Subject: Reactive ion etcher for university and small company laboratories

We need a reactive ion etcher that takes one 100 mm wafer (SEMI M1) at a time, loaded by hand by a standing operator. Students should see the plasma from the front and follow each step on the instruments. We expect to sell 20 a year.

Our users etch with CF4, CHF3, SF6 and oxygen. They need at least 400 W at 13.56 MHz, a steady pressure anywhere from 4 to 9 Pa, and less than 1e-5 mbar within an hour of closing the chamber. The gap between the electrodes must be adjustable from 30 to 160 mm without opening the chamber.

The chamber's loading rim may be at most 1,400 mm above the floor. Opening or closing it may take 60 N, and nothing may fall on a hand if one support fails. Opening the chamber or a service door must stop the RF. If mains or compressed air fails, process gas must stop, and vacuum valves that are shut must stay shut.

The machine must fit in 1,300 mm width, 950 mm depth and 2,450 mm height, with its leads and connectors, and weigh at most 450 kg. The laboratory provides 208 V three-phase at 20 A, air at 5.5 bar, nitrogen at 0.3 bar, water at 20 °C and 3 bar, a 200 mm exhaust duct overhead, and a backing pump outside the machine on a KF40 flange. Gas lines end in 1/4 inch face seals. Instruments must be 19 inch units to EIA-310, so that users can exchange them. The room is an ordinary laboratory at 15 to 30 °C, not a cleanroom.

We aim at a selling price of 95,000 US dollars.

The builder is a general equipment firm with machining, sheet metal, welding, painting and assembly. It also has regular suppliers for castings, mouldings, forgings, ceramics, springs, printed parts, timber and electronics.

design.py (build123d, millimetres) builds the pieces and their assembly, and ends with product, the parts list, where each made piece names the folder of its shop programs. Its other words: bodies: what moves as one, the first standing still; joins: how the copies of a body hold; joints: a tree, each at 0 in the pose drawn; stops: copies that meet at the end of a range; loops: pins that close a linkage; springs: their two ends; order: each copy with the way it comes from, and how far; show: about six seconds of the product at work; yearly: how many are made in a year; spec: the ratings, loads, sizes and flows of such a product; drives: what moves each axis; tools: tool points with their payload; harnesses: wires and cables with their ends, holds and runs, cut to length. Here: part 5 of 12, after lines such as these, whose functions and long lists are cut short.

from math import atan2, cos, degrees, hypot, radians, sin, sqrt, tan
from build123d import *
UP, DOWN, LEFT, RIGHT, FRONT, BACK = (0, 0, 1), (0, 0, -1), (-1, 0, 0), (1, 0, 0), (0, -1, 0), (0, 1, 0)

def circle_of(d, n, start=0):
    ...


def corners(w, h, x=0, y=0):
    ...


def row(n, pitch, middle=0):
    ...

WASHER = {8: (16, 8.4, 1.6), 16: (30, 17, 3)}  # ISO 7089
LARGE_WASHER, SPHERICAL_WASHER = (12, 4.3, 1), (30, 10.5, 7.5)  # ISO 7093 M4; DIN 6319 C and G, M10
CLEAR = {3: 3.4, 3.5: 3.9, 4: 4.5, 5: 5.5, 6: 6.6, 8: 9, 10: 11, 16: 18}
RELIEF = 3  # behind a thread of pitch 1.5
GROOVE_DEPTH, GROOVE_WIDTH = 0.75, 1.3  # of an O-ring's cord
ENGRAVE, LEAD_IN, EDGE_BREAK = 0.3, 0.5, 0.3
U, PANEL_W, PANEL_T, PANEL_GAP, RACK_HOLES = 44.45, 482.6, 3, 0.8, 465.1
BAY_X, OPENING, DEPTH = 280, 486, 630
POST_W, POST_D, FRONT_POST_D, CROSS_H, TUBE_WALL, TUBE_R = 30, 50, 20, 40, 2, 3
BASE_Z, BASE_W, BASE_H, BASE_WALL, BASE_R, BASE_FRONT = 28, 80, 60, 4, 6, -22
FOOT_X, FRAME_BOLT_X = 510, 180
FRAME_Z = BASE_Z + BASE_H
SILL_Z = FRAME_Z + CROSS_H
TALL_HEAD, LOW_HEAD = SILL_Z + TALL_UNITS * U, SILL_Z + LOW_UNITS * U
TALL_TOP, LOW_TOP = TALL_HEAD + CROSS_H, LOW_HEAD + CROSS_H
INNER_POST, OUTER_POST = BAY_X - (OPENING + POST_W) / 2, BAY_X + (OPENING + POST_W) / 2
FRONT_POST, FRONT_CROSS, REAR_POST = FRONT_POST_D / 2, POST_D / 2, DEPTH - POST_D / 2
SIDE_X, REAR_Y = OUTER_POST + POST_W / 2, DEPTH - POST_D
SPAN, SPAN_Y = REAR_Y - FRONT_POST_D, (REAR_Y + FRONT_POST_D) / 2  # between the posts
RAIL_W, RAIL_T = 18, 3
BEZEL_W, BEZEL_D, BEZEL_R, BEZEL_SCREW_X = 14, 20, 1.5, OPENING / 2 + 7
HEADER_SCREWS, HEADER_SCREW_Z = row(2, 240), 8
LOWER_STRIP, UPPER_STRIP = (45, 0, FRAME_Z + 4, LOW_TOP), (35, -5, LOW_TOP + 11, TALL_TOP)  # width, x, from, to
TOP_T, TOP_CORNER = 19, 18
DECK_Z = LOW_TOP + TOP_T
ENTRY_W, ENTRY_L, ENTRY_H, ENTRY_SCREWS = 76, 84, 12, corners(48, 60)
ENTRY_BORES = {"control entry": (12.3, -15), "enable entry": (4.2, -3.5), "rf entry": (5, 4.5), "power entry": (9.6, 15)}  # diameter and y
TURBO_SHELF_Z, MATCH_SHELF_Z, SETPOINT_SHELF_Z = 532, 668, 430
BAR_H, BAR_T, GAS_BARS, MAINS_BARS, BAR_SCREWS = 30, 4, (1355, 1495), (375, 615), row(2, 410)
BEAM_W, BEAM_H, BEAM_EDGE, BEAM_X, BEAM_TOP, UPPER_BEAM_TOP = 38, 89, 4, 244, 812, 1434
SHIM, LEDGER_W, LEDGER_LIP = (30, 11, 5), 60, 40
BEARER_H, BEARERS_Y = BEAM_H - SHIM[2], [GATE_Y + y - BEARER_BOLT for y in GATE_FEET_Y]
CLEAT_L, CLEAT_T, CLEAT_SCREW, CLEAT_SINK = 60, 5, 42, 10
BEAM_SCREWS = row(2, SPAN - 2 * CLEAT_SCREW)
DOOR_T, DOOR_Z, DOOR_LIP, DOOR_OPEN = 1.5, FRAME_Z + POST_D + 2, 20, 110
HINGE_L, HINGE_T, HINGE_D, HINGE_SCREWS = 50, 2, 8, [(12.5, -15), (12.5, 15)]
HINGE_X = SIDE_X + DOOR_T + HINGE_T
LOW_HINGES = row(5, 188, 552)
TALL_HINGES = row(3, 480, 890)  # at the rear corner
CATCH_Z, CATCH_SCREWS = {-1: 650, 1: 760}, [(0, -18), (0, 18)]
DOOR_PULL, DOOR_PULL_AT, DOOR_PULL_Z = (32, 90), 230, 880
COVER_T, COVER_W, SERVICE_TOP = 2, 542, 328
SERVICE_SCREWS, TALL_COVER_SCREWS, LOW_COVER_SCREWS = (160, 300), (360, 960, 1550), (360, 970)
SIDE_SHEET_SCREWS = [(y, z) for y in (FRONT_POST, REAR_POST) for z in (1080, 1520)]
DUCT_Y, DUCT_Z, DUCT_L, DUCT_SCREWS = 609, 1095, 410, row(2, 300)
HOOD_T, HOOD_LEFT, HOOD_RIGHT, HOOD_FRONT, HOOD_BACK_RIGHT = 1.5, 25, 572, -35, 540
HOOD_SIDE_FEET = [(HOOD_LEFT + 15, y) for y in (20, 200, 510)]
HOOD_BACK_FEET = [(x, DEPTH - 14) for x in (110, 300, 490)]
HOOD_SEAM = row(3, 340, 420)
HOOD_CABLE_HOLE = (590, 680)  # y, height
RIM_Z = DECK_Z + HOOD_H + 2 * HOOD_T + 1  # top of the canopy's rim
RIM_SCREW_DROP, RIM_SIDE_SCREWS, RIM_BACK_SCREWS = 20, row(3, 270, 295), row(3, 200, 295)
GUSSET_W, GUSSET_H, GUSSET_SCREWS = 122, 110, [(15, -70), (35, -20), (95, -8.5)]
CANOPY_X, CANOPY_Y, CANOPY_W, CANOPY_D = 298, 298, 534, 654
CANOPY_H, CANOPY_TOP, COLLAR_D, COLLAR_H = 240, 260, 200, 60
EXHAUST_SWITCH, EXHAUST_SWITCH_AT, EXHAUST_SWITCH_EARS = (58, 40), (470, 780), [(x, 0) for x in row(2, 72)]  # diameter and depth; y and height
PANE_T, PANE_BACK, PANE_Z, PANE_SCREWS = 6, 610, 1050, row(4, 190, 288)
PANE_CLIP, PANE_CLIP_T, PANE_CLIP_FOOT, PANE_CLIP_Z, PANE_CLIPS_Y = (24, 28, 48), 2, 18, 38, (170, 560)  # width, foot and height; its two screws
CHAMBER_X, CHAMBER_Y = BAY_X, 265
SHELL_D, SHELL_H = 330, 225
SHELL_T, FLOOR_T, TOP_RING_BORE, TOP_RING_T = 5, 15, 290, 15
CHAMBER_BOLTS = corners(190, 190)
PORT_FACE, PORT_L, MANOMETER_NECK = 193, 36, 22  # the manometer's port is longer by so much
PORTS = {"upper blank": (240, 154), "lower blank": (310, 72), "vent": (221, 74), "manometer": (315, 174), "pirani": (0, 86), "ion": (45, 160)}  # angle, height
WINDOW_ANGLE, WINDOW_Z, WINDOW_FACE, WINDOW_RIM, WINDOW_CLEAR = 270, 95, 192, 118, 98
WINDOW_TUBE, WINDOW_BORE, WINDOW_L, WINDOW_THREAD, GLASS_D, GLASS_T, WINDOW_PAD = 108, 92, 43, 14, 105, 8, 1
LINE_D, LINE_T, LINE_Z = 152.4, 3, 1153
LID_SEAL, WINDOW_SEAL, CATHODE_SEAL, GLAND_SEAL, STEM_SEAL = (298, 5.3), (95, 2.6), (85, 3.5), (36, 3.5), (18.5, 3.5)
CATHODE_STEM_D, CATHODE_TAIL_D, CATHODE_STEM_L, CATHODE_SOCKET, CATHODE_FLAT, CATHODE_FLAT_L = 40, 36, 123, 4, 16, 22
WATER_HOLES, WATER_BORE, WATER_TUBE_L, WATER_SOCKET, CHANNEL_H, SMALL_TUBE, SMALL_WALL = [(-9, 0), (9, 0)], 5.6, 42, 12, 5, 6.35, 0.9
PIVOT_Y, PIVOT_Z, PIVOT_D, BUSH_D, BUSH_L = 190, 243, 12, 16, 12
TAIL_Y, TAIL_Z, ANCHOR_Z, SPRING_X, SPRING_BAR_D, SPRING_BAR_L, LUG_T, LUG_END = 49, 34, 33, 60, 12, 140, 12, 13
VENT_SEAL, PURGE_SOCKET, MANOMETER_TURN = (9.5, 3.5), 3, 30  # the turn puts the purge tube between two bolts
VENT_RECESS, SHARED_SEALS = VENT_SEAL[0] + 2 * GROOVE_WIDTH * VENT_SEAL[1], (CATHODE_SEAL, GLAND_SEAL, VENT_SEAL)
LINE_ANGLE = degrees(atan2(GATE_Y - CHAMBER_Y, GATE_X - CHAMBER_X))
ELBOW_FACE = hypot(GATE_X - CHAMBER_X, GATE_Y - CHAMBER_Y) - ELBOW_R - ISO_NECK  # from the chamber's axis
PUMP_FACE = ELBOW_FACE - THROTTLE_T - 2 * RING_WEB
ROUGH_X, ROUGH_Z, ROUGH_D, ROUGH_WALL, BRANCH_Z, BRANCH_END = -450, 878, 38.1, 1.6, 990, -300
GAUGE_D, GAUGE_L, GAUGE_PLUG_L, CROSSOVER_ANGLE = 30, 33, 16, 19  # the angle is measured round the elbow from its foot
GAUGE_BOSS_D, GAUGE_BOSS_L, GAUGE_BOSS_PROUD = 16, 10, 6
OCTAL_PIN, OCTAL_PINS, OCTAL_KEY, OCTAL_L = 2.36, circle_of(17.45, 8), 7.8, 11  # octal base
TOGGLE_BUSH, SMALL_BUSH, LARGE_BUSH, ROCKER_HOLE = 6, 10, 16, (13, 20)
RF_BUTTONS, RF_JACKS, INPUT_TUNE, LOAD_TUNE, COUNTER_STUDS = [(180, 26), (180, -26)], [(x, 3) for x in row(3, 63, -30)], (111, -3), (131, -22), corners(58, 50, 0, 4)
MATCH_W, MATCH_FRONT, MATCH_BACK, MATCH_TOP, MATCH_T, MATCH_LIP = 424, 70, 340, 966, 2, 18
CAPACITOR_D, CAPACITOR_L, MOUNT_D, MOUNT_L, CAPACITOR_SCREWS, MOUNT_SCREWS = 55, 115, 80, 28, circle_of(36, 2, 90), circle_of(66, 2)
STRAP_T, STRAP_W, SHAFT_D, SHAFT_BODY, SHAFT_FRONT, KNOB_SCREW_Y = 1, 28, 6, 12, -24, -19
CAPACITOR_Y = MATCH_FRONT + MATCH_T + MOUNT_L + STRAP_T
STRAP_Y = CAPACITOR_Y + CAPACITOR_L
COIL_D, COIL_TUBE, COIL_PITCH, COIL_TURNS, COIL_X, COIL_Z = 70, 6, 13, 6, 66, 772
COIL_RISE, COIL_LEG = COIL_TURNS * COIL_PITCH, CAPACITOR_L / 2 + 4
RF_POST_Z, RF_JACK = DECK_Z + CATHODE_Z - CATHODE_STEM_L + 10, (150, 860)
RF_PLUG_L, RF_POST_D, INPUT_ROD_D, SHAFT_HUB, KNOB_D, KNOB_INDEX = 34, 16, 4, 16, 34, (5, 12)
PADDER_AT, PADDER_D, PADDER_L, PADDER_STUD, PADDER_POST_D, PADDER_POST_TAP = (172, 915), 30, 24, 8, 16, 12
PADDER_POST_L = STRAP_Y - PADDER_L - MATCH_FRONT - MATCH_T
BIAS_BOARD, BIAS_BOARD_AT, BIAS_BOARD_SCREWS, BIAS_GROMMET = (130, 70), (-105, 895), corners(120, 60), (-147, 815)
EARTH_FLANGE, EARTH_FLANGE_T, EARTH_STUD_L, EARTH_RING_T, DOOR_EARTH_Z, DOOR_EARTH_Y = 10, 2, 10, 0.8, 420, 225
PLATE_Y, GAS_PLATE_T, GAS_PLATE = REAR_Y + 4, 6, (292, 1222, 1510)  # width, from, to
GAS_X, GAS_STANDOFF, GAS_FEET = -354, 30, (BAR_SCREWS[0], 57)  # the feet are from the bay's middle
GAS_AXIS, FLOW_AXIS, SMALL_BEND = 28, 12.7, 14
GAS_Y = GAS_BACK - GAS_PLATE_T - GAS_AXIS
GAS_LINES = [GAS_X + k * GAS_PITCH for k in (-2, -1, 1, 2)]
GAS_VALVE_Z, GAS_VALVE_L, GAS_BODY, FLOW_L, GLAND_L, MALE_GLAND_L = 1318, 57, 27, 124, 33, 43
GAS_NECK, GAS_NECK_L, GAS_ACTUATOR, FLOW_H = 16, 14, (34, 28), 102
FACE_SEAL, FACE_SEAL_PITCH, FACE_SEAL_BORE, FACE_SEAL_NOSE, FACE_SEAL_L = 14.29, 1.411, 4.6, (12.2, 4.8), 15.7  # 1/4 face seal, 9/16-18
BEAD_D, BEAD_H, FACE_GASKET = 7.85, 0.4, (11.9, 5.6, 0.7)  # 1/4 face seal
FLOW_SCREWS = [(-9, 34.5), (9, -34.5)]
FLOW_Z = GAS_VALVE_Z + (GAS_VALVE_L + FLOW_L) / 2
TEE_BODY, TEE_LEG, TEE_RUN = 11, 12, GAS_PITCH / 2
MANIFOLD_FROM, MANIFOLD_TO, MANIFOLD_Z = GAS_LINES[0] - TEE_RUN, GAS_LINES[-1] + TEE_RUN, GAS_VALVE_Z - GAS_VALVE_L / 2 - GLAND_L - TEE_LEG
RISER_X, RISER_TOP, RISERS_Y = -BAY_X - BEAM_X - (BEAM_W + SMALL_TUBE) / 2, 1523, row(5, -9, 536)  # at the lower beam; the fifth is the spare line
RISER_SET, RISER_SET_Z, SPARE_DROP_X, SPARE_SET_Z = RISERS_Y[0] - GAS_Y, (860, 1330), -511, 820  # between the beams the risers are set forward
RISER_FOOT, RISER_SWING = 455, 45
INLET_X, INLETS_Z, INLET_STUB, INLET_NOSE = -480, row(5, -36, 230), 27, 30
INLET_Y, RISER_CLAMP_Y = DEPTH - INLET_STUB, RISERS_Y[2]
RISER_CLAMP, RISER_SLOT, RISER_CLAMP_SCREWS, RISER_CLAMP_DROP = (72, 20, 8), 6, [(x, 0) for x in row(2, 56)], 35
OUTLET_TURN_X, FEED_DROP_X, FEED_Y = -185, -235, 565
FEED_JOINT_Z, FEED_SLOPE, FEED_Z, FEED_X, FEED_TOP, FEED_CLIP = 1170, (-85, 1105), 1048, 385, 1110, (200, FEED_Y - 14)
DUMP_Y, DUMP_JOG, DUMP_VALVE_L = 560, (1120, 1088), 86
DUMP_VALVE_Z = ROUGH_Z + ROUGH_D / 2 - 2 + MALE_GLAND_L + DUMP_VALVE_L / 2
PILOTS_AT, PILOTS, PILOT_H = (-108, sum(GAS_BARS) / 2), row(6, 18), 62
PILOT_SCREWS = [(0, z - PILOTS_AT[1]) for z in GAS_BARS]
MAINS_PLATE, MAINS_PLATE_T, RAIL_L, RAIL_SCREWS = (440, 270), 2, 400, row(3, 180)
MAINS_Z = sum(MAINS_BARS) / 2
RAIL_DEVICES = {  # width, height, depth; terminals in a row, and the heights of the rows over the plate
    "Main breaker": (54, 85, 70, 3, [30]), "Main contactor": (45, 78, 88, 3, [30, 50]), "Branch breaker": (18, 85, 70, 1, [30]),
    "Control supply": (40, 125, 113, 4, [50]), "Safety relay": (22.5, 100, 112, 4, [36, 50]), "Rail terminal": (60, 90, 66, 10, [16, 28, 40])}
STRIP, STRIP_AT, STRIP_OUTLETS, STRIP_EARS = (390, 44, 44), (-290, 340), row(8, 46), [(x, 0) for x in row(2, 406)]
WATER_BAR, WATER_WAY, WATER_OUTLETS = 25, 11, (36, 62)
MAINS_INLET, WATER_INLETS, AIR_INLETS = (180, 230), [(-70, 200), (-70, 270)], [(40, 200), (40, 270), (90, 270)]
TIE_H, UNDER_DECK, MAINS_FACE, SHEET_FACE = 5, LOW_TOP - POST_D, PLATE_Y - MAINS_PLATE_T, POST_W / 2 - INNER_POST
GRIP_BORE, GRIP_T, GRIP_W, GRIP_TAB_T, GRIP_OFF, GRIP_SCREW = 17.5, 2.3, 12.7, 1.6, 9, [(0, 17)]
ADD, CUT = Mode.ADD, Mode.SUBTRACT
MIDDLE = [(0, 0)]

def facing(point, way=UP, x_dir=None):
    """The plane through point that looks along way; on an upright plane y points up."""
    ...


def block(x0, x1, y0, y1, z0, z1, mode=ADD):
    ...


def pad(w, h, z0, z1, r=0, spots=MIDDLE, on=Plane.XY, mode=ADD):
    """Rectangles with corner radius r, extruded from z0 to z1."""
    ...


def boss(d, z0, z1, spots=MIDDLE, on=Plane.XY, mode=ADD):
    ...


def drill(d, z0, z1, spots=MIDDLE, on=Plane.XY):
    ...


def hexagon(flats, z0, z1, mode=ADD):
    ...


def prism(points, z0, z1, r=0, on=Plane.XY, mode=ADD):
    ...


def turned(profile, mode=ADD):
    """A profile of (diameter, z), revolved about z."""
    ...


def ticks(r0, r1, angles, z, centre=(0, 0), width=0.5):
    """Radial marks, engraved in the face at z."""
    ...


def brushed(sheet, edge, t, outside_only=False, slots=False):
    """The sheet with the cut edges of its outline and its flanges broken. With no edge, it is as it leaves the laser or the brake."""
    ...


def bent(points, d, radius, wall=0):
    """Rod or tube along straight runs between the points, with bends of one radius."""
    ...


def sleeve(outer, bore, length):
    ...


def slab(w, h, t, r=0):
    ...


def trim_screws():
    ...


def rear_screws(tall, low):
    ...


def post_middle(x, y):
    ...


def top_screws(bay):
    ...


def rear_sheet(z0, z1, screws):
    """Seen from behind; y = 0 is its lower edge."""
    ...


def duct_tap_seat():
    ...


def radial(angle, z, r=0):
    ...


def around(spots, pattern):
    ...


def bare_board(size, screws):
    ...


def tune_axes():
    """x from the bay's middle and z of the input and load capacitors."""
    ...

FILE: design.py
def make_padding_capacitor():
    with BuildPart() as capacitor:
        boss(PADDER_D, 3, PADDER_L - 3)
        fillet(capacitor.edges().filter_by(GeomType.CIRCLE), 4)
        boss(10, 0, PADDER_L)
        boss(4, -PADDER_STUD, 0)
        drill(4, PADDER_L - PADDER_STUD, PADDER_L)
    return capacitor.part


def make_padder_post():
    with BuildPart() as post:
        boss(PADDER_POST_D, 0, PADDER_POST_L)
        for z in (0, PADDER_POST_L - PADDER_POST_TAP):
            drill(4, z, z + PADDER_POST_TAP)
    return post.part


def make_bias_board():
    return bare_board(BIAS_BOARD, BIAS_BOARD_SCREWS)


def make_tuning_shaft():
    """z = 0 on the capacitor's face."""
    end = SHAFT_FRONT - CAPACITOR_Y
    with BuildPart() as shaft:
        turned([(0, end), (SHAFT_D - 1, end), (SHAFT_D - 0.04, end + 0.5), (SHAFT_D - 0.04, end + 30), (SHAFT_BODY, end + 33), (SHAFT_BODY, -26), (SHAFT_HUB, -26), (SHAFT_HUB, -6), (0, -6)])
        drill(SHAFT_D, -22, 0)
        drill(4, 0, 8, [(0, -13)], Plane.YZ)
    return shaft.part


def make_input_knob():
    with BuildPart() as knob:
        turned([(0, 1), (KNOB_D, 1), (KNOB_D, 3), (28, 5), (28, 27), (26, 28), (0, 28)])
        drill(SHAFT_D, 0, 1 - SHAFT_FRONT)
        drill(4, 0, 15, [(0, -KNOB_SCREW_Y)], Plane.YZ)
        ticks(*KNOB_INDEX, [90], 28, width=1)
    return knob.part


def make_counter_case():
    with BuildPart() as case:
        pad(76, 70, 0, 12, 3, [(0, 4)])
        boss(3, -12, 0, COUNTER_STUDS)
        boss(5, 12, 13, COUNTER_STUDS)
        drill(SHAFT_D + 1, 0, 12)
        drill(14.1, 4, 12)
    return case.part


def make_counter_crank():
    with BuildPart() as crank:
        boss(14, 4, 27)
        pad(14, 38, 23, 27, 6.9, [(0, -12)])
        boss(17, 27, 46, [(0, -24)])
        drill(SHAFT_D, 0, 1 - SHAFT_FRONT)
        drill(4, 0, 8, [(0, -KNOB_SCREW_Y)], Plane.YZ)
    return crank.part


def make_match_coil():
    """Its two leads lie along y, one over the other; the lower starts at the origin."""
    with BuildPart() as coil:
        with BuildLine() as path:
            turns = Helix(COIL_PITCH, COIL_RISE, COIL_D / 2, center=(-COIL_D / 2, COIL_LEG, 0))
            Line((0, 0, 0), turns @ 0)
            Line(turns @ 1, (0, 2 * COIL_LEG, COIL_RISE))
        with BuildSketch(Plane.XZ):
            Circle(COIL_TUBE / 2)
        sweep(path=path.wire())
    return coil.part


def strap(points, end_d):
    """Copper strip along the points, with a round pad at the first."""
    with BuildSketch() as outline:
        for a, b in zip(points, points[1:]):
            SlotCenterPoint(((a[0] + b[0]) / 2, (a[1] + b[1]) / 2), b, STRAP_W)
        with Locations(points[0]):
            Circle(end_d / 2)
    extrude(outline.sketch, STRAP_T, dir=UP)


def from_axis(k, *points):
    x0, z0 = tune_axes()[k]
    return [(x - x0, z - z0) for x, z in points]


def make_input_strap():
    coil, jack, padder = from_axis(0, (COIL_X, COIL_Z + COIL_RISE), RF_JACK, PADDER_AT)
    with BuildPart() as part:
        for arm in (coil, jack, padder):
            strap([(0, 0), arm], 44)
        drill(CLEAR[4], 0, STRAP_T, [padder])
        drill(CLEAR[6], 0, STRAP_T)
        drill(COIL_TUBE + 0.2, 0, STRAP_T, [coil])
        drill(INPUT_ROD_D + 0.2, 0, STRAP_T, [jack])
    return part.part


def make_coil_strap():
    coil = from_axis(1, (COIL_X, COIL_Z))
    with BuildPart() as part:
        strap([(0, 0), *coil], CAPACITOR_D)
        drill(18, 0, STRAP_T)
        drill(CLEAR[4], 0, STRAP_T, CAPACITOR_SCREWS)
        drill(COIL_TUBE + 0.2, 0, STRAP_T, coil)
    return part.part


def make_output_strap():
    knee, top = from_axis(1, (0, tune_axes()[1][1]), (0, RF_POST_Z - 6))
    with BuildPart() as part:
        strap([(0, 0), knee, top], 44)
        drill(CLEAR[6], 0, STRAP_T, [(0, 0), (top[0], top[1] + 6)])
    return part.part


def make_rf_post():
    return sleeve(RF_POST_D, CLEAR[6], CHAMBER_Y - CATHODE_FLAT - STRAP_Y - STRAP_T)


def make_input_rod():
    with BuildPart() as rod:
        boss(INPUT_ROD_D, 0, MATCH_BACK - 18 - STRAP_Y + 2)
    return rod.part


def make_rf_jack():
    with BuildPart() as jack:
        turned([(0, -24), (6, -24), (6, -12), (15.88, -12), (15.88, 20), (8.1, 20), (8.1, 11), (0, 11)])  # type N, 5/8-24
        hexagon(20, 0, 4)
        drill(4.1, -24, -18)
    return jack.part


def make_rf_plug():
    with BuildPart() as plug:
        turned([(0, 0), (15.88, 0), (15.88, -9), (20, -9), (20, 8), (16, 8), (16, 22), (8, 24), (8, RF_PLUG_L), (0, RF_PLUG_L)])
    return plug.part


def make_bulkhead_union():
    with BuildPart() as union:
        boss(LARGE_BUSH, -18, 14)
        hexagon(19, 0, 5)
        drill(4.5, -18, 14)
    return union.part


# ---------------------------------------------------------------- Gas, water, air and mains


def make_gas_plate():
    w, z0, z1 = GAS_PLATE
    with BuildPart() as plate:
        pad(w, z1 - z0, 0, GAS_PLATE_T, 3, [(0, (z1 - z0) / 2)])
        drill(CLEAR[5], 0, GAS_PLATE_T, [(x - BAY_X - GAS_X, z - z0) for x in GAS_FEET for z in GAS_BARS])
        drill(GAS_NECK + 0.5, 0, GAS_PLATE_T, [(x - GAS_X, GAS_VALVE_Z - z0) for x in GAS_LINES])
        drill(CLEAR[4], 0, GAS_PLATE_T, around([(x - GAS_X, FLOW_Z - z0) for x in GAS_LINES], FLOW_SCREWS))
    return plate.part


def make_plate_standoff():
    with BuildPart() as standoff:
        hexagon(10, 0, GAS_STANDOFF)
        boss(5, -6, 0)
        drill(5, GAS_STANDOFF - 10, GAS_STANDOFF)
    return standoff.part


def male_end(face, way):
    """A male 1/4 face seal on the gas axis, with its bead so far along way."""
    on = facing((0, 0, GAS_AXIS), way)
    boss(FACE_SEAL, 0, face - FACE_SEAL_NOSE[1], on=on)
    boss(FACE_SEAL_NOSE[0], 0, face, on=on)


def female_end(face, way):
    """Its mate: tube, gland and captive nut."""
    on = facing((0, 0, GAS_AXIS), way)
    boss(SMALL_TUBE, 0, face, on=on)
    prism(circle_of(22, 6), face - 8, face + 12.7, on=on)
    drill(FACE_SEAL, face, face + 13, on=on)


def bellows_valve_body(over_ends):
    pad(GAS_BODY, GAS_BODY, GAS_AXIS - 11, GAS_AXIS + 11, 1.5)
    boss(20, 0, GAS_AXIS - 11)
    hexagon(24, 0, 9)
    for way in (FRONT, BACK):
        drill(FACE_SEAL_BORE, 2, over_ends, on=facing((0, 0, GAS_AXIS), way))


def make_gas_valve():
    with BuildPart() as valve:
        female_end(GAS_VALVE_L / 2, BACK)
        male_end(GAS_VALVE_L / 2, FRONT)
        bellows_valve_body(GAS_VALVE_L)
        boss(GAS_NECK, -GAS_NECK_L, 0)
    return valve.part


def make_gas_valve_actuator():
    """Screws onto the valve's neck from behind, and clamps the plate."""
    d, length = GAS_ACTUATOR
    with BuildPart() as actuator:
        turned([(GAS_NECK, 0), (d, 0), (d, length - 2), (d - 4, length), (0, length), (0, 10), (GAS_NECK, 10)])
    return actuator.part


def make_flow_controller_block():
    """Mounting plate, flow body, and the can over sensor and valve."""
    foot = GAS_AXIS - FLOW_AXIS
    with BuildPart() as body:
        pad(32, 84, 0, foot, 2)
        pad(28.5, 80, foot, foot + 26)
        pad(27, 78, foot + 26, foot + FLOW_H, 2)
        for way in (FRONT, BACK):
            male_end(FLOW_L / 2, way)
        drill(FACE_SEAL_BORE, -FLOW_L, FLOW_L, [(0, GAS_AXIS)], Plane.XZ)
        drill(4, 0, 6, FLOW_SCREWS)
    return body.part


def make_gas_cap():
    with BuildPart() as cap:
        hexagon(19.05, -12.7, 11)
        drill(FACE_SEAL, -13, 0)
    return cap.part


def make_gas_gland():
    with BuildPart() as gland:
        hexagon(19.05, -12.7, 8)
        boss(SMALL_TUBE, 8, GLAND_L)
        drill(FACE_SEAL, -13, 0)
        drill(FACE_SEAL_BORE, 0, GLAND_L)
    return gland.part


def make_male_gland():
    with BuildPart() as gland:
        boss(FACE_SEAL, 0, 14)
        hexagon(15.9, 14, 20)
        boss(SMALL_TUBE, 20, MALE_GLAND_L)
        drill(FACE_SEAL_BORE, 0, MALE_GLAND_L)
    return gland.part


def make_gas_bulkhead():
    """Its hexagon lies inside the plate, below z = 0; a male 1/4 face seal looks outward."""
    nose, face = INLET_NOSE - FACE_SEAL_NOSE[1], INLET_NOSE - BEAD_H
    with BuildPart() as fitting:
        turned([(0, -INLET_STUB), (SMALL_TUBE, -INLET_STUB), (SMALL_TUBE, 0), (FACE_SEAL, 0), (FACE_SEAL, nose), (FACE_SEAL_NOSE[0], nose), (FACE_SEAL_NOSE[0], face),
                (BEAD_D + 4 * BEAD_H, face), (BEAD_D + BEAD_H, INLET_NOSE), (BEAD_D - BEAD_H, INLET_NOSE), (BEAD_D - 4 * BEAD_H, face), (0, face)])
        hexagon(19.05, -8, 0)
        drill(FACE_SEAL_BORE, -INLET_STUB, INLET_NOSE)
    return fitting.part


def make_riser_clamp():
    """Its slots are shallower than the risers, so that the screws press them to the beam."""
    with BuildPart() as bar:
        add(slab(*RISER_CLAMP))
        pad(SMALL_TUBE + 0.15, RISER_CLAMP[1], 0, RISER_SLOT, spots=[(y - RISER_CLAMP_Y, 0) for y in RISERS_Y], mode=CUT)
        with Locations(*[(x, y, RISER_CLAMP[2]) for x, y in RISER_CLAMP_SCREWS]):
            CounterSinkHole(CLEAR[5] / 2, CLEAT_SINK / 2, RISER_CLAMP[2], 90)
    return bar.part


def weld_fitting(foot):
    """The run lies along x; the branch goes from foot upward."""
    with BuildPart() as tee:
        Box(TEE_BODY, TEE_BODY, TEE_BODY)
        boss(SMALL_TUBE, -TEE_RUN, TEE_RUN, on=Plane.YZ)
        boss(SMALL_TUBE, foot, TEE_LEG)
        drill(FACE_SEAL_BORE, -TEE_RUN, TEE_RUN, on=Plane.YZ)
        drill(FACE_SEAL_BORE - 0.2, foot, TEE_LEG)
    return tee.part


def make_weld_tee():
    return weld_fitting(0)


def make_weld_cross():
    return weld_fitting(-TEE_LEG)


def make_manifold_tube():
    return sleeve(SMALL_TUBE, SMALL_TUBE - 2 * SMALL_WALL, GAS_LINES[2] - GAS_LINES[1] - 2 * TEE_RUN)


def from_first(*points):
    return [Vector(point) - Vector(points[0]) for point in points]


def gas_tube(points):
    with BuildPart() as tube:
        bent(points, SMALL_TUBE, SMALL_BEND, SMALL_WALL)
    return tube.part


def inlet_run(k):
    """From a bulkhead at the rear to the outside of the beams."""
    y, z = RISERS_Y[k], INLETS_Z[k]
    return [(INLET_X, INLET_Y, z), (INLET_X, y, z), (INLET_X, y, RISER_FOOT), (RISER_X, y, RISER_FOOT)]


def riser_path(k):
    x, y = GAS_LINES[k], RISERS_Y[k] - RISER_SET
    swing = [(x - RISER_SWING, y, RISER_TOP)] * bool(k)
    return from_first(*inlet_run(k), (RISER_X, RISERS_Y[k], RISER_SET_Z[0]), (RISER_X, y, RISER_SET_Z[1]), (RISER_X, y, RISER_TOP), *swing, (x, GAS_Y, RISER_TOP), (x, GAS_Y, FLOW_Z + FLOW_L / 2 + GLAND_L))


def spare_path():
    return from_first(*inlet_run(4), (RISER_X, RISERS_Y[4], SPARE_SET_Z), (SPARE_DROP_X, GAS_Y, MANIFOLD_Z), (MANIFOLD_FROM, GAS_Y, MANIFOLD_Z))


def outlet_path():
    """Round the plate's edge, and down behind it."""
    return from_first((MANIFOLD_TO, GAS_Y, MANIFOLD_Z), (OUTLET_TURN_X, GAS_Y, MANIFOLD_Z), (OUTLET_TURN_X, FEED_Y, MANIFOLD_Z), (FEED_DROP_X, FEED_Y, MANIFOLD_Z), (FEED_DROP_X, FEED_Y, FEED_JOINT_Z + MALE_GLAND_L))


def dump_path():
    x = GAS_LINES[0]
    return from_first((x, GAS_Y, MANIFOLD_Z - TEE_LEG), (x, GAS_Y, DUMP_JOG[0]), (ROUGH_X, DUMP_Y, DUMP_JOG[1]), (ROUGH_X, DUMP_Y, DUMP_VALVE_Z + DUMP_VALVE_L / 2 + MALE_GLAND_L))


def feed_path():
    x, z = FEED_SLOPE
    return from_first(*[(u, FEED_Y, v) for u, v in ((FEED_DROP_X, FEED_JOINT_Z - GLAND_L), (FEED_DROP_X, z), (x, FEED_Z), (FEED_X, FEED_Z), (FEED_X, FEED_TOP))])


def make_gas_spare_line():
    return gas_tube(spare_path())


def make_first_gas_riser():
    return gas_tube(riser_path(0))


def make_second_gas_riser():
    return gas_tube(riser_path(1))


def make_third_gas_riser():
    return gas_tube(riser_path(2))


def make_fourth_gas_riser():
    return gas_tube(riser_path(3))


def make_gas_outlet_line():
    return gas_tube(outlet_path())


def make_gas_feed_line():
    return gas_tube(feed_path())


def make_gas_dump_line():
    return gas_tube(dump_path())


def make_feed_clip():
    axis = (FEED_Y - FEED_CLIP[1], FEED_Z - DECK_Z)
    with BuildPart() as clip:
        prism([(-7, 0), (21, 0), (21, axis[1] + 2.5), (7, axis[1] + 2.5), (7, 4), (-7, 4)], -7, 7, on=Plane.YZ)
        drill(SMALL_TUBE, -7, 7, [axis], Plane.YZ)
        pad(14, 5.6, axis[1], axis[1] + 5, spots=[(0, axis[0])], mode=CUT)
        drill(CLEAR[4], 0, 4)
    return clip.part


def make_gauge_boss():
    return sleeve(GAUGE_BOSS_D, 10, GAUGE_BOSS_L)


def make_thermocouple_gauge():
    with BuildPart() as gauge:
        turned([(0, -8), (10, -8), (10, 8), (GAUGE_D - 6, 10), (GAUGE_D - 6, 16), (GAUGE_D, 18), (GAUGE_D, GAUGE_L), (0, GAUGE_L)])
        hexagon(14, 0, 7)
        boss(OCTAL_KEY, GAUGE_L, GAUGE_L + OCTAL_L)
        boss(OCTAL_PIN, GAUGE_L, GAUGE_L + OCTAL_L, OCTAL_PINS)
        drill(4, -8, 14)
    return gauge.part


def make_gauge_plug():
    with BuildPart() as plug:
        turned([(0, 0), (GAUGE_D, 0), (GAUGE_D, 8), (GAUGE_D - 8, 12), (10, 12), (8, GAUGE_PLUG_L), (0, GAUGE_PLUG_L)])
        drill(OCTAL_KEY + 0.4, 0, OCTAL_L + 0.3)
        drill(OCTAL_PIN, 0, OCTAL_L + 0.3, OCTAL_PINS)  # sprung sockets
    return plug.part


def make_dump_valve():
    with BuildPart() as valve:
        for way in (FRONT, BACK):
            female_end(DUMP_VALVE_L / 2, way)
        bellows_valve_body(DUMP_VALVE_L)
        turned([(0, 0), (GAS_NECK, 0), (GAS_NECK, -GAS_NECK_L), (40, -GAS_NECK_L), (40, -27), (36, -29), (0, -29)])
        drill(8, -29, -GAS_NECK_L, circle_of(44, 8, 22.5))  # finger flutes of the knob
    return valve.part


def make_pilot_valve_block():
    with BuildPart() as island:
        pad(44, 156, 0, 20, 2)
        pad(40, 15, 20, PILOT_H, 1, [(0, y) for y in PILOTS])
        drill(4, 0, 8, PILOT_SCREWS)
    return island.part


def make_gas_inlet_plate(edge=EDGE_BREAK):
    with BuildPart() as plate:
        rear_sheet(SILL_Z + 2, SERVICE_TOP, SERVICE_SCREWS)
        drill(15, 0, COVER_T, [(-BAY_X - INLET_X, z - SILL_Z - 2) for z in INLETS_Z])
    return brushed(plate.part, edge, COVER_T)


def make_service_plate(edge=EDGE_BREAK):
    with BuildPart() as plate:
        rear_sheet(SILL_Z + 2, SERVICE_TOP, SERVICE_SCREWS)
        drill(LARGE_BUSH + 0.3, 0, COVER_T, [(-x, z - SILL_Z - 2) for x, z in WATER_INLETS + AIR_INLETS])
        drill(25.4, 0, COVER_T, [(-MAINS_INLET[0], MAINS_INLET[1] - SILL_Z - 2)])
    return brushed(plate.part, edge, COVER_T)


def make_water_manifold():
    """Behind the service plate, on the thread of its inlet; two outlets look along x."""
    with BuildPart() as bar:
        pad(WATER_BAR, WATER_BAR, 0, 80)
        drill(LARGE_BUSH, 0, 19.5)
        drill(WATER_WAY, 0, 70)
        drill(10, 0, WATER_BAR, [(0, z) for z in WATER_OUTLETS], Plane.YZ)
    return bar.part


def make_flow_switch():
    with BuildPart() as switch:
        boss(10, -5, 66)
        hexagon(14, 0, 6)
        pad(22, 22, 12, 56, 3)
        drill(4.6, -5, 66)
    return switch.part


def make_mains_gland():
    with BuildPart() as gland:
        turned([(14, -10), (25, -10), (25, 0), (29, 0), (29, 22), (22, 28), (14, 28)])
        hexagon(30, 0, 6)
        drill(14, 0, 6)
    return gland.part


def make_mains_plate():
    with BuildPart() as plate:
        pad(*MAINS_PLATE, 0, MAINS_PLATE_T, 3)
        drill(CLEAR[5], 0, MAINS_PLATE_T, [(x, z - MAINS_Z) for x in BAR_SCREWS for z in MAINS_BARS])
        drill(4, 0, MAINS_PLATE_T, [(x, 0) for x in RAIL_SCREWS])
    return plate.part


def make_top_hat_rail():
    half = [(12.5, 1), (12.5, 7.5), (17.5, 7.5), (17.5, 6.5), (13.5, 6.5), (13.5, 0)]  # EN 60715, 35 x 7.5
    with BuildPart() as rail:
        prism(half + [(-y, z) for y, z in reversed(half)], -RAIL_L / 2, RAIL_L / 2, on=Plane.YZ)
        drill(CLEAR[4], 0, 1, [(x, 0) for x in RAIL_SCREWS])
    return rail.part


def make_rail_device(name, lever=False):
    """Its foot snaps over the rail's lips; z = 0 is the plate."""
    w, h, depth, ways, levels = RAIL_DEVICES[name]
    poles, mouth = row(ways, w / ways), min(7, w / ways - 1.5)
    half = [(17.6, 7.5), (17.6, 6.4), (17, 6.4), (17.8, 4), (h / 2, 4), (h / 2, 0.7 * depth), (min(22.5, h / 3), 0.7 * depth), (min(22.5, h / 3), depth)]
    with BuildPart() as device:
        prism(half + [(-y, z) for y, z in reversed(half)], -w / 2, w / 2, on=Plane.YZ)
        for y in (-h / 2, h / 2 - 3):
            drill(mouth, y, y + 3, [(x, z) for x in poles for z in levels], Plane.XZ)
        drill(mouth, 0.7 * depth - 3, depth, [(x, y) for x in poles for y in row(2, h - 18)])  # clamping screws
        if lever:
            pad(w - 6, 6, depth, depth + 8, 1, [(0, 7)])
    return device.part


def make_socket_strip():
    """IEC 60320 outlets; z = 0 lies under the tall top."""
    length, w, h = STRIP
    with BuildPart() as strip:
        pad(length, w, 0, h, 2)
        pad(length + 32, w - 14, 0, 2, 4)
        pad(32, 26, h - 1, h, 2, [(x, 0) for x in STRIP_OUTLETS], mode=CUT)
        drill(CLEAR[4], 0, 2, STRIP_EARS)
    return strip.part


def make_earth_stud():
    with BuildPart() as stud:
        boss(EARTH_FLANGE, 0, EARTH_FLANGE_T)
        boss(4, 0, EARTH_STUD_L)
    return stud.part


def make_cord_grip():
    """The cable runs along x."""
    r = GRIP_BORE / 2 + GRIP_T
    with BuildPart() as grip:
        pad(GRIP_W, 2 * r + 4, 0, GRIP_TAB_T, 3, [(0, r - 1)])
        boss(2 * r - 0.2, -GRIP_W / 2, GRIP_W / 2, [(0, r)], Plane.YZ)
        drill(GRIP_BORE, -GRIP_W, GRIP_W, [(0, r)], Plane.YZ)
        drill(CLEAR[4], 0, GRIP_TAB_T, GRIP_SCREW)
    return grip.part


def make_cable_gland_half():
    with BuildPart() as half:
        pad(ENTRY_W, ENTRY_L, -ENTRY_H / 2, ENTRY_H / 2, 8)
        block(-ENTRY_W, 0, -ENTRY_L, ENTRY_L, -ENTRY_H, ENTRY_H, CUT)
        drill(CLEAR[4], -ENTRY_H, ENTRY_H, ENTRY_SCREWS)
        for d, y in ENTRY_BORES.values():
            drill(d, -ENTRY_H, ENTRY_H, [(0, y)])
    return half.part


def make_tie_mount():
    with BuildPart() as mount:
        pad(19, 19, 0, 1.5, 2)
        pad(10, 6, 0, TIE_H)
        pad(5.5, 6, 1.5, TIE_H - 1.3, mode=CUT)
    return mount.part


# ---------------------------------------------------------------- The list of pieces, and where their copies lie

PIECES, COPIES, PLACES, NAMES, JOINS = {}, {}, {}, {}, []
FASTENERS = {"ISO4762": "Cap screw", "ISO7045": "Pan screw", "ISO4017": "Bolt", "ISO4026": "Set screw", "WOOD": "Wood screw", "TAPPING": "Tapping screw",
             "ISO4032": "Nut", "ISO7089": "Washer", "DIN137": "Spring washer", "ISO2338": "Dowel pin"}
S235, DC01, SS304, SS316 = "mild steel S235", "steel DC01", "stainless steel 304L", "stainless steel 316L"
AL_SHEET, AL_BAR, AL_PROFILE = "aluminium 5052-H32", "aluminium 6061-T6", "aluminium 6063-T6"
FRAME_GREY, BEZEL_DARK, CREAM, PANEL_GREY = "#b3b19c paint", "#33332e paint", "#e8dec2 paint", "#7b6d6b paint"
BLACK, WHITE = "black plastic", "white plastic"


def at(x, y, z, way=UP, x_dir=None):
    return facing((x, y, z), way, x_dir).location


def on_each(places, spots=MIDDLE, z=0, flip=False):
    """Places at the spots of each place's own plane; flip turns them over."""
    return [place * Pos(x, y, z) * Rot(180 * flip, 0, 0) for place in places for x, y in spots]


def thread(male, d, pitch, start, end, spots=MIDDLE):
    """Threads along z."""
    return [{"male": male, "d": d, "pitch": pitch, "from": [x, y, start], "to": [x, y, end]} for x, y in spots]


def cross_thread(male, d, pitch, start, end):
    return [{"male": male, "d": d, "pitch": pitch, "from": list(start), "to": list(end)}]


def use(name, piece, places):
    """Adds copies of a piece; the name says what they serve for."""
    known = COPIES.setdefault(piece, [])
    PLACES[name], NAMES[name] = places, [f"{piece}-{len(known) + k + 1}" for k in range(len(places))]
    known += places


def made(name, material, finish, places, **more):
    PIECES[name] = {"folder": name.lower().replace(" ", "_"), "material": material, "finish": finish, **more}
    use(name, name, places)


def bought(name, unit, material, finish, grams, places, **more):
    PIECES[name] = {"bought": unit, "material": material, "finish": finish, "grams": grams, **more}
    use(name, name, places)


def standard(name, code, places, grade="", **more):
    kind, size = code.split()
    piece = f"{FASTENERS[kind]} {size} {grade}".strip()
    PIECES[piece] = {"bought": code, **more}
    use(name, piece, places)


def stainless(name, code, places):
    standard(name, code, places, "A2", material="stainless steel 304", finish="stainless")


def o_ring(name, ring, places, z=0, into=0):
    """An O-ring on the floor of the groove that seal_groove cuts from the face at z."""
    size = f"{ring[0]:g}x{ring[1]:g}"
    piece = f"O-ring {size}" if ring in SHARED_SEALS else name
    PIECES[piece] = {"bought": f"ORING {size}", "material": "rubber FKM", "finish": "black rubber"}
    use(name, piece, on_each(places, z=z + into * (GROOVE_DEPTH - 0.5) * ring[1]))


def every(name, *numbers):
    return [NAMES[name][k - 1] for k in numbers] or NAMES[name]


def all_of(*names):
    """The copies that go by these names; a name with a number is that copy alone."""
    found = []
    for name in names:
        stem, _, number = name.rpartition("-")
        numbered = stem in NAMES and int(number) <= len(NAMES[stem])
        found += every(stem, int(number)) if numbered else NAMES.get(name, [name])
    return found


def join(kind, first, *others):
    """Joins the copies of the others to those of the first: pair by pair, or all to the one."""
    for other in others:
        a, b = all_of(first), all_of(other)
        JOINS.extend([copy, a[k * len(a) // len(b)], kind] for k, copy in enumerate(b))


def copies(shape, name):
    return [place * shape for place in COPIES[name]]


# Base and frames
BAYS = ((-BAY_X, TALL_TOP), (BAY_X, LOW_TOP))
BASE_Y = (BASE_FRONT + BASE_W / 2, DEPTH - BASE_FRONT - BASE_W / 2)
made("Base tube", S235, "#45484a paint", [at(0, y, BASE_Z + BASE_H / 2, UP, way) for y, way in zip(BASE_Y, (RIGHT, LEFT))])
made("Base tie", S235, "#45484a paint", [at(x, DEPTH / 2, BASE_Z + BASE_H / 2) for x in row(3, SIDE_X - BASE_W / 2)])
bought("Levelling foot", "levelling foot M10 x 50, fixed steel base 50, 350 kg", "zinc steel", "zinc steel", 110, [at(x, y, 0) for x in (-FOOT_X, FOOT_X) for y in BASE_Y], threads=thread(True, 10, 1.5, 16, 66))
stainless("Foot lock nut", "ISO4032 M10", on_each(PLACES["Levelling foot"], z=BASE_Z, flip=True))
bought("Base plug", "ribbed insert 80 x 60", "HDPE", BLACK, 22, [at(side * SIDE_X, y, BASE_Z + BASE_H / 2, (side, 0, 0)) for y in BASE_Y for side in (-1, 1)])
join("press", "Base tube", "Base plug")
for tube in every("Base tube"):
    join("weld", tube, "Base tie")
POSTS = (("Tall catch post", "Tall front post", "Tall hinge post", "Tall rear post"), ("Low front post", "Low hinge post", "Low rear post", "Low catch post"))
for (bay, _), names in zip(BAYS, POSTS):
    for name, spot in zip(names, corners(OPENING + POST_W, REAR_POST - FRONT_POST, bay, (REAR_POST + FRONT_POST) / 2)):
        made(name, S235, FRAME_GREY, [Location(post_middle(*spot))])
made("Cross member", S235, FRAME_GREY, [at(bay, y, z, *ways) for bay, top in BAYS for y in (FRONT_CROSS, REAR_POST) for z, *ways in ((FRAME_Z + CROSS_H / 2, DOWN, LEFT), (top - CROSS_H / 2, UP, RIGHT))])
made("Side member", S235, FRAME_GREY, [at(x, SPAN_Y, z) for bay, top in BAYS for x in row(2, OPENING + POST_W, bay) for z in (FRAME_Z + POST_D / 2, top - POST_D / 2)])
for name, bay, head in (("Tall rail", -BAY_X, TALL_HEAD), ("Low rail", BAY_X, LOW_HEAD)):
    made(name, S235, FRAME_GREY, [at(bay + side * (OPENING - RAIL_W) / 2, PANEL_T + RAIL_T / 2, (SILL_Z + head) / 2, way) for side, way in ((-1, BACK), (1, FRONT))])
SHELVES = ((-BAY_X, TURBO_SHELF_Z), (BAY_X, MATCH_SHELF_Z), (BAY_X, SETPOINT_SHELF_Z))
made("Shelf angle", S235, FRAME_GREY, [at(bay + side * OPENING / 2, DEPTH / 2, z, (-side, 0, 0)) for bay, z in SHELVES for side in (-1, 1)])
made("Plate bar", S235, FRAME_GREY, [at(bay, PLATE_Y, z, FRONT) for bay, heights in ((-BAY_X, GAS_BARS), (BAY_X, MAINS_BARS)) for z in heights])

BEAMS = ((-BAY_X - BEAM_X, BEAM_TOP), (-BAY_X + BEAM_X, BEAM_TOP), (-BAY_X - BEAM_X, UPPER_BEAM_TOP))
made("Beam cleat", S235, FRAME_GREY, [at(x, y, top - BEAM_H - CLEAT_T, UP, way) for x, top in BEAMS[2:] for y, way in ((FRONT_POST_D + CLEAT_SCREW, RIGHT), (REAR_Y - CLEAT_SCREW, LEFT))])
made("Gate bearer", S235, FRAME_GREY, [at(-BAY_X, y, BEAM_TOP - SHIM[2], BACK) for y in BEARERS_Y])
made("Ledger", S235, FRAME_GREY, [at(side * (BEAM_X + BEAM_W / 2) - BAY_X, SPAN_Y, BEAM_TOP - BEAM_H, DOWN, (0, -side, 0)) for side in (-1, 1)])
for name in every("Ledger"):
    join("weld", name, "Gate bearer")
for b, names in enumerate(POSTS):  # MIG fillet welds
    for k, name in enumerate(names):
        rear, right = divmod(k, 2)
        join("weld", name, *every("Cross member", 4 * b + 2 * rear + 1, 4 * b + 2 * rear + 2), *every("Side member", 4 * b + 2 * right + 1, 4 * b + 2 * right + 2))
        join("weld", name, *(every("Shelf angle", 3 + right, 5 + right) if b else every("Shelf angle", 1 + right)))
        join("weld", name, *(every("Plate bar", 2 * b + 1, 2 * b + 2) if rear else every(("Tall rail", "Low rail")[b], 1 + right)))
        if not b:
            join("weld", name, *(["Ledger-2"] if right else ["Ledger-1", f"Beam cleat-{1 + rear}"]))
standard("Frame bolt", "ISO4762 M6x14", [at(x, y, FRAME_Z + TUBE_WALL) for bay, _ in BAYS for x, y in top_screws(bay)])

# Trim and tops
made("Tall bezel", AL_PROFILE, BEZEL_DARK, [at(x, -BEZEL_D / 2, FRAME_Z) for x in row(2, 2 * BEZEL_SCREW_X, -BAY_X)])
made("Low bezel", AL_PROFILE, BEZEL_DARK, [at(x, -BEZEL_D / 2, FRAME_Z) for x in row(2, 2 * BEZEL_SCREW_X, BAY_X)])
made("Lower centre strip", AL_PROFILE, CREAM, [at(LOWER_STRIP[1], -BEZEL_D / 2, LOWER_STRIP[2])])
made("Upper centre strip", AL_PROFILE, CREAM, [at(UPPER_STRIP[1], -BEZEL_D / 2, UPPER_STRIP[2])])
stainless("Trim screw", "ISO4762 M4x10", [at(x, TUBE_WALL, z, BACK) for x, z in trim_screws()])
made("Header trim", AL_PROFILE, BEZEL_DARK, [*[at(bay, 0, top - CROSS_H / 2) for bay, top in BAYS], at(BAY_X, 0, FRAME_Z + CROSS_H / 2, DOWN, LEFT)])
stainless("Header screw", "ISO4762 M4x10", [place * at(x, TUBE_WALL, HEADER_SCREW_Z, BACK) for place in PLACES["Header trim"] for x in HEADER_SCREWS])
made("Tall top", "phenolic laminate", "#35322c plastic", [at(0, 0, TALL_TOP)])
made("Deck", "phenolic laminate", "#35322c plastic", [at(0, 0, LOW_TOP)])
standard("Top bolt", "ISO4762 M6x14", [at(x, y, TALL_TOP - TUBE_WALL, DOWN) for x, y in top_screws(-BAY_X)])
standard("Deck bolt", "ISO4762 M6x14", [at(x, y, LOW_TOP - TUBE_WALL, DOWN) for x, y in top_screws(BAY_X)])

# Beams
made("Pine beam", "pine", "pine", [])
for name, (x, top) in zip(("Outer beam", "Inner beam", "Upper beam"), BEAMS):
    use(name, "Pine beam", [at(x, SPAN_Y, top - BEAM_H / 2)])
standard("Cleat screw", "WOOD 5x40", on_each(PLACES["Beam cleat"], flip=True))
standard("Beam screw", "WOOD 5x40", on_each(PLACES["Ledger"], [(x, BEAM_W / 2) for x in BEAM_SCREWS], CLEAT_T))

# Doors and covers
made("Tall door", DC01, CREAM, [at(-SIDE_X - DOOR_T, DEPTH / 2, DOOR_Z, RIGHT)])
made("Low door", DC01, CREAM, [at(SIDE_X + DOOR_T, DEPTH / 2, DOOR_Z, LEFT)])
HINGES = [*[at(-HINGE_X, DEPTH + HINGE_T, z, DOWN) for z in TALL_HINGES], *[at(HINGE_X, -HINGE_T, z, DOWN, LEFT) for z in LOW_HINGES]]
bought("Hinge frame leaf", "corner hinge 50, stop at 110 degrees, one leaf to weld", "steel", "#a9a066 paint", 25, HINGES)
bought("Hinge door leaf", "corner hinge 50, stop at 110 degrees, one leaf to weld", "steel", "#a9a066 paint", 22, HINGES)
TALL_LEAVES, LOW_LEAVES = (1, 2, 3), (4, 5, 6, 7, 8)
join("weld", "Tall door", *every("Hinge door leaf", *TALL_LEAVES))  # spot welds
join("weld", "Low door", *every("Hinge door leaf", *LOW_LEAVES))
standard("Hinge screw", "ISO7045 M4x8", [place * at(x, 0, z, FRONT) for place in HINGES for x, z in HINGE_SCREWS])
bought("Door catch", "magnetic door catch 40 N with interlock contact 24 V", "ABS", BLACK, 45, [at(-OUTER_POST, FRONT_POST_D, CATCH_Z[-1], BACK), at(OUTER_POST, REAR_Y, CATCH_Z[1], FRONT)])
standard("Catch screw", "ISO7045 M4x20", on_each(PLACES["Door catch"], CATCH_SCREWS, 14))
bought("Door pull", "snap-in flush pull 42 x 100", "ABS", BLACK, 12, [at(side * (SIDE_X + DOOR_T), DEPTH / 2 + side * DOOR_PULL_AT, DOOR_PULL_Z, (side, 0, 0)) for side in (-1, 1)])
join("snap", "Tall door", "Door pull-1")
join("snap", "Low door", "Door pull-2")
made("Tall rear cover", AL_SHEET, CREAM, [at(-BAY_X, DEPTH, SERVICE_TOP + 2, BACK)])
made("Low rear cover", AL_SHEET, CREAM, [at(BAY_X, DEPTH, SERVICE_TOP + 2, BACK)])
standard("Cover screw", "ISO7045 M4x8", [at(x, DEPTH + COVER_T, z, BACK) for x, z in rear_screws(TALL_COVER_SCREWS, LOW_COVER_SCREWS)])
made("Side sheet", AL_SHEET, BEZEL_DARK, [at(POST_W / 2 - INNER_POST, 0, DECK_Z, RIGHT)])
standard("Side sheet screw", "ISO7045 M4x8", [at(POST_W / 2 - INNER_POST + COVER_T, y, z, RIGHT) for y, z in SIDE_SHEET_SCREWS])
bought("Wiring duct", "slotted wiring duct 40 x 30", "PVC", "#8d9390 plastic", 80, [at(POST_W / 2 - OUTER_POST, DUCT_Y, DUCT_Z, RIGHT)])
standard("Duct screw", "ISO7045 M4x8", on_each(PLACES["Wiring duct"], [(0, y) for y in DUCT_SCREWS], 1.5))


# Exhaust hood
def canopy_place(way, across):
    run = (across - CANOPY_TOP) / 2
    return at(CANOPY_X + way[0] * across / 2, CANOPY_Y + way[1] * across / 2, RIM_Z, (way[0] * CANOPY_H, way[1] * CANOPY_H, run), (-way[1], way[0], 0))


made("Hood side", "galvanised steel DX51D", "zinc steel", [at(HOOD_LEFT, 0, DECK_Z, RIGHT)])
made("Hood back", "galvanised steel DX51D", "zinc steel", [at(0, DEPTH + HOOD_T, DECK_Z, FRONT)])
made("Hood gusset", "galvanised steel DX51D", "zinc steel", [at(HOOD_LEFT, HOOD_FRONT, RIM_Z, FRONT)])
made("Canopy rim", DC01, "zinc steel", [at(0, 0, RIM_Z, DOWN)])
made("Canopy side", DC01, "zinc steel", [canopy_place(way, CANOPY_W) for way in (LEFT, RIGHT)])
made("Canopy end", DC01, "zinc steel", [canopy_place(way, CANOPY_D) for way in (FRONT, BACK)])
made("Canopy top", DC01, "zinc steel", [at(CANOPY_X, CANOPY_Y, RIM_Z + CANOPY_H)])
made("Duct collar", DC01, "zinc steel", [at(CANOPY_X, CANOPY_Y, RIM_Z + CANOPY_H + HOOD_T)])
made("Duct tap", S235, "zinc steel", [PLACES["Duct collar"][0] * duct_tap_seat().location])
join("weld", "Duct collar", "Duct tap")
join("weld", "Canopy rim", "Canopy side", "Canopy end")  # TIG, stitched
join("weld", "Canopy top", "Canopy side", "Canopy end", "Duct collar")
for face in every("Canopy side"):
    join("weld", face, "Canopy end")
standard("Hood seam screw", "TAPPING 3.5x9.5", [at(HOOD_LEFT + 15, DEPTH + HOOD_T, DECK_Z + z, BACK) for z in HOOD_SEAM])
standard("Canopy screw", "TAPPING 3.5x9.5", [*[at(HOOD_LEFT - HOOD_T, y, RIM_Z - RIM_SCREW_DROP, LEFT) for y in RIM_SIDE_SCREWS],
                                             *[at(x, DEPTH + 2 * HOOD_T, RIM_Z - RIM_SCREW_DROP, BACK) for x in RIM_BACK_SCREWS],
                                             *on_each(PLACES["Hood gusset"], GUSSET_SCREWS, HOOD_T)])
standard("Hood foot screw", "ISO7045 M4x10", [at(x, y, DECK_Z + HOOD_T) for x, y in HOOD_SIDE_FEET + HOOD_BACK_FEET])
made("Hood pane", "acrylic", "clear", [at(HOOD_RIGHT, 0, PANE_Z, RIGHT)])
made("Pane clip", "galvanised steel DX51D", "zinc steel", [at(HOOD_RIGHT, y, DECK_Z) for y in PANE_CLIPS_Y])
standard("Pane clip screw", "ISO7045 M4x10", on_each(PLACES["Pane clip"], [(-PANE_CLIP_FOOT, 0)], PANE_CLIP_T))
PANE_FIXINGS = [*[(y, RIM_Z - RIM_SCREW_DROP, HOOD_T) for y in PANE_SCREWS], *[(y, DECK_Z + PANE_CLIP_Z, PANE_CLIP_T) for y in PANE_CLIPS_Y]]
bought("Large washer", "large washer ISO7093 M4, 12 x 1", "zinc steel", "zinc steel", 0.8, [])
use("Pane washer", "Large washer", [at(HOOD_RIGHT + PANE_T, y, z, RIGHT) for y, z, _ in PANE_FIXINGS])
standard("Pane screw", "ISO7045 M4x20", on_each(PLACES["Pane washer"], z=LARGE_WASHER[2]))
standard("Pane nut", "ISO4032 M4", [at(HOOD_RIGHT - t, y, z, LEFT) for y, z, t in PANE_FIXINGS])
bought("Exhaust switch", "differential air pressure switch 20 to 200 Pa, contact 24 V, with a through terminal", "PC", "grey plastic", 90, [at(HOOD_LEFT, EXHAUST_SWITCH_AT[0], DECK_Z + EXHAUST_SWITCH_AT[1], LEFT)])
standard("Exhaust switch screw", "TAPPING 3.5x9.5", on_each(PLACES["Exhaust switch"], EXHAUST_SWITCH_EARS, 2))
bought("Small grommet", "rubber grommet, hole 10, bore 7", "rubber", "black rubber", 0.6, [], flexible=True)
use("Hood grommet", "Small grommet", on_each(PLACES["Hood side"], [HOOD_CABLE_HOLE]))


# Chamber
CHAMBER = at(CHAMBER_X, CHAMBER_Y, DECK_Z)
PORT = {name: CHAMBER * radial(angle, z, PORT_FACE + MANOMETER_NECK * (name == "manometer")).location for name, (angle, z) in PORTS.items()}
FLANGES = {name: place * Rot(0, 0, MANOMETER_TURN * (name == "manometer")) for name, place in PORT.items()}
WINDOW = CHAMBER * radial(WINDOW_ANGLE, WINDOW_Z, WINDOW_FACE).location
PUMP_LINE = CHAMBER * radial(LINE_ANGLE, LINE_Z - DECK_Z).location
made("Chamber shell", SS304, "stainless", [CHAMBER])
made("Chamber floor", SS304, "stainless", [CHAMBER])
made("Chamber top ring", SS304, "stainless", on_each([CHAMBER], z=SHELL_H - TOP_RING_T))
made("Side port", SS304, "stainless", on_each([place for name, place in FLANGES.items() if name != "manometer"], flip=True))
made("Manometer port", SS304, "stainless", on_each([FLANGES["manometer"]], flip=True))
made("Window port", SS304, "stainless", [WINDOW], threads=thread(True, WINDOW_TUBE, 1.5, 0, -WINDOW_THREAD - RELIEF))
made("Pump port", SS304, "stainless", [PUMP_LINE])
made("Line flange", SS304, "stainless", [*on_each([PUMP_LINE], z=PUMP_FACE, flip=True), *on_each([PUMP_LINE], z=ELBOW_FACE)])
made("Hinge block", SS304, "stainless", on_each([CHAMBER], z=PIVOT_Z))
made("Spring lug", SS304, "stainless", [CHAMBER * at(0, PIVOT_Y, ANCHOR_Z, RIGHT)])
join("weld", "Chamber shell", "Chamber floor", "Chamber top ring", "Side port", "Manometer port", "Window port", "Pump port", "Hinge block", "Spring lug")  # TIG
join("weld", "Pump port", "Line flange-1")
standard("Chamber washer", "ISO7089 M8", on_each([CHAMBER], CHAMBER_BOLTS, -TOP_T, True))
stainless("Chamber bolt", "ISO4017 M8x30", on_each(PLACES["Chamber washer"], z=WASHER[8][2]))
o_ring("Lid seal", LID_SEAL, [CHAMBER], SHELL_H, -1)
join("rests", "Chamber top ring", "Lid seal")
o_ring("Window seal", WINDOW_SEAL, [WINDOW], 0, -1)
made("Window glass", "borosilicate glass 3.3", "clear", [WINDOW])  # stops the plasma's short ultraviolet
